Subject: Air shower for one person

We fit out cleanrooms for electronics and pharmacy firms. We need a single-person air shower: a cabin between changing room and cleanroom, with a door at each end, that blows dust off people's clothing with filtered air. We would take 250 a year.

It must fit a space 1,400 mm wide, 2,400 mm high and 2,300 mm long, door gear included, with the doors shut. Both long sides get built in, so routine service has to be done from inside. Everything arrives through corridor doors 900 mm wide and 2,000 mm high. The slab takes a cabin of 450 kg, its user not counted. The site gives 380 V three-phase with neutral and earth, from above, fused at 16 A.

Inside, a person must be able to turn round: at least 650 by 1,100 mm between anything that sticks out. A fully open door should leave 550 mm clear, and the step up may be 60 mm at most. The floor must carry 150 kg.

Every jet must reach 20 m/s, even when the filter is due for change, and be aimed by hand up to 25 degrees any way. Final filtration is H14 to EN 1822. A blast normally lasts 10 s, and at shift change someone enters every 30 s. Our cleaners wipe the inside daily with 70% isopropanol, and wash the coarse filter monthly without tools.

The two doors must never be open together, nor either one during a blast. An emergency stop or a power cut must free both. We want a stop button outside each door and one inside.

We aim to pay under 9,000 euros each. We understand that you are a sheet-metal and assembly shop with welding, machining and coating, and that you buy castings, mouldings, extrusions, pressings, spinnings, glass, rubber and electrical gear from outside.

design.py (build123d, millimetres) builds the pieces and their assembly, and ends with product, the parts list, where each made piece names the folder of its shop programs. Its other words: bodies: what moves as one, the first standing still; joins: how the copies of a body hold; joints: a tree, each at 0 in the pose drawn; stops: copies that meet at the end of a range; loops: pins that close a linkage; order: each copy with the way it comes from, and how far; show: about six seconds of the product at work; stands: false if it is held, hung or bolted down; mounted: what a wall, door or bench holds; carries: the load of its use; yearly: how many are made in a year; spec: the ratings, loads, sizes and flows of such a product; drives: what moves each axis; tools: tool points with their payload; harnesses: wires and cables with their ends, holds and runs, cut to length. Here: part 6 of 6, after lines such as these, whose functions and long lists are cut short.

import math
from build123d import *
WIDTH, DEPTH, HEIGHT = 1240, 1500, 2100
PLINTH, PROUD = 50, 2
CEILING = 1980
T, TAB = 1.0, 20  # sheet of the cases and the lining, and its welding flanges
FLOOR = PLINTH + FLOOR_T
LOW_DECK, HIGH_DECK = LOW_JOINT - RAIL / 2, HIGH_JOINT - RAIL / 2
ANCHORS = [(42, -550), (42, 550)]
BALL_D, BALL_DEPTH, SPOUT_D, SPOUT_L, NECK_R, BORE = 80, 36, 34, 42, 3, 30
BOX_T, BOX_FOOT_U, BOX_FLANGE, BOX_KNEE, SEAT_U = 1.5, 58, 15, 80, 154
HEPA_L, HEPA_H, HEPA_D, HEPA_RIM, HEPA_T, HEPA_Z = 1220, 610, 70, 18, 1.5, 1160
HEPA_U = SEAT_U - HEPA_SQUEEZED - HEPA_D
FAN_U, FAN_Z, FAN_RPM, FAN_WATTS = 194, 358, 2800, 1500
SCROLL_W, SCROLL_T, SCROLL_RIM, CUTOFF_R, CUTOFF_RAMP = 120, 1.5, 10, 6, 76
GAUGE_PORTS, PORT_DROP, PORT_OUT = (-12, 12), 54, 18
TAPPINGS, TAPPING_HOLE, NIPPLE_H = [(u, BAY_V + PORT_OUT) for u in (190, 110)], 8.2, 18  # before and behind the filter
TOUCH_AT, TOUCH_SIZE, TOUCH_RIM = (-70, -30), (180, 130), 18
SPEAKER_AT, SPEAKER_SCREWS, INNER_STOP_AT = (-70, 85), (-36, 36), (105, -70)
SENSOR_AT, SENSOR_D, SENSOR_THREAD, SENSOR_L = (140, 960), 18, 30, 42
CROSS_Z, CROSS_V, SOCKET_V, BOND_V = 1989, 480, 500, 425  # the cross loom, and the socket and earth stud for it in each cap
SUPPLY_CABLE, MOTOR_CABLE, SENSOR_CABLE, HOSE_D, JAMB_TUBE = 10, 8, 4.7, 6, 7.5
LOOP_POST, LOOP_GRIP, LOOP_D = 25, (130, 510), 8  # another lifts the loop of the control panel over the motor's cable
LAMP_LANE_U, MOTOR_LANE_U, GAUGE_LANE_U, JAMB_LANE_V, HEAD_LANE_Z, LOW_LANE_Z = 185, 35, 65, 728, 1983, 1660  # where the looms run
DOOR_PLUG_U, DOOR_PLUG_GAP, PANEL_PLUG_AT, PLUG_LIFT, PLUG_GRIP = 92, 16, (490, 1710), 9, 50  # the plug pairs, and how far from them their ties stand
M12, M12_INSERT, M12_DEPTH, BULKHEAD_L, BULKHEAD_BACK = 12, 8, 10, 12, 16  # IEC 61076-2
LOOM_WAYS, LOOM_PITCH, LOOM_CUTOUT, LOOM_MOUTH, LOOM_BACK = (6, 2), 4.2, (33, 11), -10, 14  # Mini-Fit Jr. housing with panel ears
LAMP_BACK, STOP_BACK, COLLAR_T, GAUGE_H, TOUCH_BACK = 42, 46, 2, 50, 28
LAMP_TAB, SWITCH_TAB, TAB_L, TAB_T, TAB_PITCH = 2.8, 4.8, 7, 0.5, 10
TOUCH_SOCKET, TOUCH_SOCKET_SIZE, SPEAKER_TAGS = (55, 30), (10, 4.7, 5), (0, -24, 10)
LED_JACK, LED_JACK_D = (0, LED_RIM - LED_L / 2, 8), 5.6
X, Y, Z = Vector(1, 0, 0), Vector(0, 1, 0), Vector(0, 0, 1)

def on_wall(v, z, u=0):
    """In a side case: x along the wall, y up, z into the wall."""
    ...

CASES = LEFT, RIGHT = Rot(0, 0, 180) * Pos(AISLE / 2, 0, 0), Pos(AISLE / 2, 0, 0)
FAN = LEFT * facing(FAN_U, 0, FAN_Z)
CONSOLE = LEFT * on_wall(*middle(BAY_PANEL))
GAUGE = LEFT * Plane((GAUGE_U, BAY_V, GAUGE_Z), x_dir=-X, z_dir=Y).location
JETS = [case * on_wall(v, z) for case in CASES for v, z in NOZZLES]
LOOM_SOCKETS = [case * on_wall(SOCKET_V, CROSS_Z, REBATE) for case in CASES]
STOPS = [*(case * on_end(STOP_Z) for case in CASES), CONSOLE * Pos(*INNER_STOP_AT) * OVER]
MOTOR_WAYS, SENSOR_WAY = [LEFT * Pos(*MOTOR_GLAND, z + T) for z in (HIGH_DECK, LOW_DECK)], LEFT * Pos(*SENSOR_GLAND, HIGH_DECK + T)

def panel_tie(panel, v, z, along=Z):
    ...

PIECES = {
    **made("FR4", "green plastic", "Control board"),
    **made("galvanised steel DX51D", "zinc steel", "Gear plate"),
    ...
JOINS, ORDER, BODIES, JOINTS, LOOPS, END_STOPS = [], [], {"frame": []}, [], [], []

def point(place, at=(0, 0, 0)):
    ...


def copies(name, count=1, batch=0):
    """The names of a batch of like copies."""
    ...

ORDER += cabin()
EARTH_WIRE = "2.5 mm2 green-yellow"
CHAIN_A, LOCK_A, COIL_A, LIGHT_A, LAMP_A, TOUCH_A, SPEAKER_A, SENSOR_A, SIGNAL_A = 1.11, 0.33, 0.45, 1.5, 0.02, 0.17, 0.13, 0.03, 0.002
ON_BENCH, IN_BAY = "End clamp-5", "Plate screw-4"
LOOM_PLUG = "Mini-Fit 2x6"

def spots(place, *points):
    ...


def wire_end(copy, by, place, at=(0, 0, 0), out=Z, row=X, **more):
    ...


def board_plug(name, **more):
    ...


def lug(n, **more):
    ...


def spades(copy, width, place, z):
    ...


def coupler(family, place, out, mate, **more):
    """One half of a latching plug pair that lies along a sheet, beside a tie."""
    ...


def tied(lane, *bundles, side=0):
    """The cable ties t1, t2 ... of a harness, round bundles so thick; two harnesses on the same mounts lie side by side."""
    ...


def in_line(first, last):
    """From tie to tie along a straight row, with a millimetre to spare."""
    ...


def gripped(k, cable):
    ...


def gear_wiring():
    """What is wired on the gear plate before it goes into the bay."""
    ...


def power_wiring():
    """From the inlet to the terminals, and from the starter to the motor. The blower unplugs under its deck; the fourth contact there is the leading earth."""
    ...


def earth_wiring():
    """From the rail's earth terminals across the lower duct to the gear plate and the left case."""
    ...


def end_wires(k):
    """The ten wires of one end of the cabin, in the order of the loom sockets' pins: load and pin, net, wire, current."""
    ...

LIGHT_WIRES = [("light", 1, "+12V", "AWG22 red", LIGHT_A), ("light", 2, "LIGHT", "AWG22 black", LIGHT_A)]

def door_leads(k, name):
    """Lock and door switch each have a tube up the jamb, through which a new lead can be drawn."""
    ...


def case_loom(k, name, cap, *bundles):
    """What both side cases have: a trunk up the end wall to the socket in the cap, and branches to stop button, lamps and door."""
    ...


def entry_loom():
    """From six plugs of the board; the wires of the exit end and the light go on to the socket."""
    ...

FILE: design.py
def exit_loom():
    loom = case_loom(1, "Exit", "Case cap-1", 3.7, *[6.7] * 4, 6, 4.8)
    return {**loom, "wires": [[net, f"socket.{n}", f"{load}.{pin}", wire, amps] for n, (load, pin, net, wire, amps) in enumerate(end_wires(1), 1)]}


def cross_loom():
    """Tied under the top case on the bench, and plugged and earthed at both side cases once they are bolted on. The light's loop lets the ceiling be lowered."""
    ends, tails = {"light": wire_end("Ceiling light-1", "barrel", Pos(0, 0, CEILING), LED_JACK, -Y)}, []
    for k, (name, hold) in enumerate((("entry", "t1"), ("exit", "t12"))):
        joined = f"Earth lug-{k + 5}"
        ends[name] = wire_end(f"Loom socket-{k + 1}", LOOM_PLUG, LOOM_SOCKETS[k], (0, 0, LOOM_MOUTH), -Z, mates=f"{name.title()} loom.socket", after=joined)
        ends[f"{name} earth"] = lug(k + 5, after=joined)
        tails += [[name, 93, point(CASES[k], (-45, SOCKET_V + 5, CROSS_Z)), hold], [f"{name} earth", 128, point(CASES[k], (-10, CROSS_V - 15, CROSS_Z)), hold]]
    holds = tied("Cross loom", *[9] * 3, *[8.5] * 9)
    return {"name": "Cross loom", "after": holds["t12"]["tie"], "ends": ends, "holds": holds,
            "runs": [*tails, {"via": [*in_line(1, 3), 128, "t4", 103, *in_line(5, 10), 103, "t11", 148, "t12"], "cover": "grey sleeve"},
                     {"via": ["t3", 430, *spots(Pos(0, 0, CEILING + 6), (15, -450), (-60, -425), (-150, -400), (-80, -370), (-10, -355)), "light"], "cover": "grey sleeve"}],
            "wires": [*([net, f"entry.{n}", f"light.{pin}" if load == "light" else f"exit.{n}", wire, amps] for n, (load, pin, net, wire, amps) in enumerate(end_wires(1) + LIGHT_WIRES, 1)),
                      ["PE", "entry earth.1", "exit earth.1", EARTH_WIRE]]}


def panel_wiring():
    """The control panel is wired on the bench, and joins the board by one plug on a loop, so that it can be held off and unplugged.
    Its earth wire shares the loop, but not the plug; the two ties that hold them to the panel can be released."""
    pair = panel_tie("Control panel-1", *PANEL_PLUG_AT, Y)[1]
    wires = [("stop", 1, "STOP2", "AWG18 yellow", CHAIN_A), ("stop", 2, "SAFE", "AWG18 yellow", CHAIN_A),
             ("speaker", 1, "SPEAKER", "AWG24 silicone grey", SPEAKER_A), ("speaker", 2, "GND", "AWG24 silicone black", SPEAKER_A),
             ("touch", 1, "+12V", "AWG24 silicone red", TOUCH_A), ("touch", 2, "GND", "AWG24 silicone black", TOUCH_A),
             ("touch", 3, "PANEL_RX", "AWG24 silicone white", SIGNAL_A), ("touch", 4, "PANEL_TX", "AWG24 silicone violet", SIGNAL_A)]
    return [
        {"name": "Panel lead", "after": "Earth lug-2",
         "ends": {"stop": board_plug("inner stop"), "speaker": board_plug("speaker"), "touch": board_plug("touch panel"),
                  "plug": coupler("Mini-Fit 2x4", pair, -1, "Panel loom.plug"), "deck": lug(2), "panel": lug(4)},
         "holds": {"clamp": gripped(4, LOOP_D), **tied("Panel lead", 8.5, 3.7)},
         "runs": [["stop", 80, "clamp"], ["speaker", 86, "clamp"], {"via": ["touch", 92, "clamp"], "cover": "twisted"}, ["deck", 70, "clamp"],
                  {"via": ["clamp", 270, *spots(LEFT, (95, 470, 1665), (90, 410, 1695), (55, 378, 1712), (20, 400, 1712)), "t1"], "cover": "grey spiral"},
                  ["t1", 40, "plug"], ["t1", 135, point(LEFT, (10, 490, 1694)), "t2", 130, "panel"]],
         "wires": [*([net, f"{load}.{pin}", f"plug.{n}", wire, amps] for n, (load, pin, net, wire, amps) in enumerate(wires, 1)), ["PE", "deck.1", "panel.1", "2.5 mm2 flex green-yellow"]]},
        {"name": "Panel loom", "after": "Bezel nut-7",
         "ends": {"plug": coupler("Mini-Fit 2x4", pair, 1, "Panel lead.plug"), "stop": spades("Stop switch-3", SWITCH_TAB, STOPS[2], COLLAR_T - STOP_BACK),
                  "speaker": wire_end("Speaker-1", "solder", CONSOLE * Pos(*SPEAKER_AT, T), SPEAKER_TAGS, pitch=TAB_PITCH),
                  "touch": wire_end("Touch panel-1", "JST PH 4", CONSOLE * Pos(*TOUCH_AT), (*TOUCH_SOCKET, TOUCH_BACK))},
         "holds": tied("Panel loom", 6, 2.7),
         "runs": [["plug", 62, "t1", 130, "t2", 80, "speaker"], ["t1", 140, *spots(LEFT, (35, 545, 1785), (75, 575, 1765)), "stop"],
                  {"via": ["t1", 120, point(LEFT, (50, 490, 1810)), "touch"], "cover": "twisted"}],
         "wires": [[net, f"plug.{n}", f"{load}.{pin}", wire, amps] for n, (load, pin, net, wire, amps) in enumerate(wires, 1)]},
    ]


def sensor_wiring():
    """Pressure switch and infrared sensor. The sensor's cord unplugs under the deck, and its loop lets the filter panel be set down first."""
    cores = [["+12V", "1", "1", "brown", SENSOR_A], ["PERSON", "4", "4", "black", SIGNAL_A], ["GND", "3", "3", "blue", SENSOR_A]]
    cord_ties = tied("Sensor cord", *[SENSOR_CABLE] * 5)
    return [
        {"name": "Sensor loom", "after": IN_BAY,
         "ends": {"J10": board_plug("sensor"), "J11": board_plug("filter"), "socket": wire_end("Sensor socket-1", "lead", SENSOR_WAY, (0, 0, BULKHEAD_BACK)),
                  "switch": spades("Pressure switch-1", LAMP_TAB, GAUGE, GAUGE_H)},
         "holds": tied("Sensor loom", *[4] * 3, *[2.7] * 3),
         "runs": [["J10", 90, "t1"], ["J11", 80, "t1"], {"via": ["t1", 112, point(LEFT, (208, 322, LOW_LANE_Z)), "t2", 71, "t3"], "cover": "ties"}, ["t3", 85, "socket"],
                  {"via": ["t3", 80, "t4", 116, "t5", 116, "t6", 149, point(LEFT, (110, 380, 1995)), "switch"], "cover": "twisted"}],
         "wires": [*([net, f"J10.{n}", f"socket.{pin}", f"AWG22 {colour}", amps] for n, (net, pin, _, colour, amps) in enumerate(cores, 1)),
                   ["FILTER", "J11.1", "switch.1", "AWG24 silicone white", SIGNAL_A], ["GND", "J11.2", "switch.2", "AWG24 silicone black", SIGNAL_A]]},
        {"name": "Sensor cord", "after": cord_ties["t5"]["tie"],
         "ends": {"sensor": wire_end("Infrared sensor-1", "M12 4", LEFT * on_wall(*SENSOR_AT), (0, 0, SENSOR_L), exit=Z),
                  "deck": wire_end("Sensor socket-1", "M12 4", SENSOR_WAY, (0, 0, -BULKHEAD_L), -Z)},
         "holds": cord_ties,
         "runs": [["sensor", 112, *in_line(1, 4), 149, point(LEFT, (25, 187, 1525)), "t5", 380, *spots(LEFT, (30, 240, 1400), (35, 290, 1365), (40, 340, 1420)), "deck"]],
         "cables": [{"kind": "3x0.34 cable", "d": SENSOR_CABLE, "from": "deck", "to": "sensor", "cores": cores}]},
        *({"name": f"Filter hose {n}", "after": IN_BAY,
           "ends": {"nipple": wire_end(f"Hose nipple-{n}", "fitting", LEFT, (*at, HIGH_DECK + T + NIPPLE_H)), "switch": wire_end("Pressure switch-1", "fitting", GAUGE, (x, -PORT_DROP, PORT_OUT), -Y)},
           "runs": [["nipple", 312, "switch"]], "cables": [{"kind": "PU hose 6x4", "d": HOSE_D, "from": "nipple", "to": "switch"}]}
          for n, (at, x) in enumerate(zip(TAPPINGS, GAUGE_PORTS), 1)),
    ]


HARNESSES = [*gear_wiring(), *power_wiring(), *earth_wiring(), entry_loom(), cross_loom(), exit_loom(), *door_leads(0, "Entry"), *door_leads(1, "Exit"), *panel_wiring(), *sensor_wiring()]

product = {
    "name": "Single-person cleanroom air shower",
    "yearly": 250,
    "pieces": PIECES,
    "bodies": BODIES,
    "joins": JOINS,
    "joints": JOINTS,
    "loops": LOOPS,
    "stops": END_STOPS,
    "drives": [{"joint": "fan", "by": ["Motor stator-1", "Motor rotor-1"], "rated": round(FAN_WATTS / (FAN_RPM * math.pi / 30), 1), "peak": 11, "speed": FAN_RPM * 6, "brake": False}],
    "tools": [{"on": "Floor plate-1", "at": [0, 0, FLOOR], "payload_kg": 150}],
    "carries": [{"on": ["Floor plate-1"], "newtons": 1500}],
    "stands": False,
    "mounted": copies("Bearer", 2) + copies("Floor anchor", 2 * len(ANCHORS)),
    # Supplies: 380 V three-phase with neutral and earth, 4 A, fused on site with 16 A at most: inlet on the roof, 5 x 2.5 mm2, terminals and the 10 A breaker,
    #   which is the main switch: its handle on the control panel takes a padlock, and holds that panel shut while it is on. Behind it 1.5 mm2.
    #   12 V, 5 A from the rail supply, fed from L3 through the 2 A fuse, 0.75 mm2, to J13. Every wire behind the board's 4 A fuse bears 4 A.
    #   Its minus is earthed (PELV), so an earth fault in the stop chain blows that fuse.
    # Fan motor, 3.4 A: contactor and overload, 4 x 1.5 mm2 through the gland to the socket in the blower deck; no 12 V core shares that cable.
    # Contactor coil, 0.45 A: J12, through the contacts of phase relay and overload, in PTFE for 600 V, as it passes mains wires.
    # Entry door: red and green lamp, 20 mA each, J1 and J2; stop button, J3; lock, 0.33 A, and door switch, J4. Exit door: the same on J5, by the cross loom.
    # Ceiling light, 1.5 A, J6. Control panel: stop button, J7; speaker, J8; touch panel, 0.17 A and a serial line, J9.
    # Infrared sensor, J10; the HEPA filter's pressure switch, J11, with two hoses from both sides of the filter. J14 is for programming only.
    # The three stop buttons lie in series in the 12 V feed of both locks and the coil, 1.11 A; the exit lock, the farthest load, loses 4% of its supply.
    # Only the lamps and the light have like plugs, which are labelled and have the same pins; every other plug fits no other socket within its reach.
    # Earth: supply and motor on the rail's earth terminals; 2.5 mm2 to gear plate, left case, control panel and right case, each lug on a stud of its own.
    "harnesses": HARNESSES,
    "order": ORDER,
    "show": [
        {"move": {"entry door": 90}, "seconds": 1.2},
        {"light": True, "seconds": 0.3},
        {"move": {f"nozzle {n + 1}.tilt": 20 for n in range(len(JETS))}, "seconds": 0.7},
        {"move": {"entry door": 0}, "seconds": 1.2},
        {"move": {"fan": 2880}, "seconds": 1.6, "steady": True},
        {"move": {"exit door": 90}, "seconds": 1},
        {"move": {"exit door": 0}, "seconds": 1},
    ],
    "spec": {
        "grams": 340000,
        "size": [WIDTH + 2 * PROUD, None, None],
        "volts": 380,
        "watts": 1800,
        "rpm": FAN_RPM,
        "bar": 0.0125,
        "range_c": [5, 40],
        "meets": ["air", "isopropanol"],
        "wetted": ["Floor plate-1", "Ceiling-1", "Filter panel-1", "Nozzle panel-1", "Return grille-1", "Lower panel-1", "Nozzle socket-1", "Nozzle ball-1"],
        "mates": [["Pressure box-1", "HEPA seat 1220 x 610"], ["Return grille-1", "prefilter seat 738 x 420"], ["Floor anchor-1", "M10"], ["Mains inlet-1", "M16x1.5"], ["DIN rail-1", "DIN rail"]],
        "loads": [{"on": "Floor plate-1", "newtons": 1500, "way": [0, 0, -1], "at": [0, 0, FLOOR]}],
        "flows": [  # blower inlet to HEPA filter, and HEPA filter to a nozzle in each wall
            {"of": "air", "bar": 0.0125, "in": point(FAN, (0, 90, SCROLL_W + 10)), "out": point(LEFT, (SEAT_U + 20, 100, HEPA_Z)), "bore": 25},
            *({"of": "air", "bar": 0.004, "in": point(LEFT, (HEPA_U - 30, 150, HEPA_Z)), "out": point(jet, (0, 0, BALL_DEPTH - SPOUT_L + 3)), "bore": BORE - 2} for jet in (JETS[4], JETS[13])),
        ],
    },
}
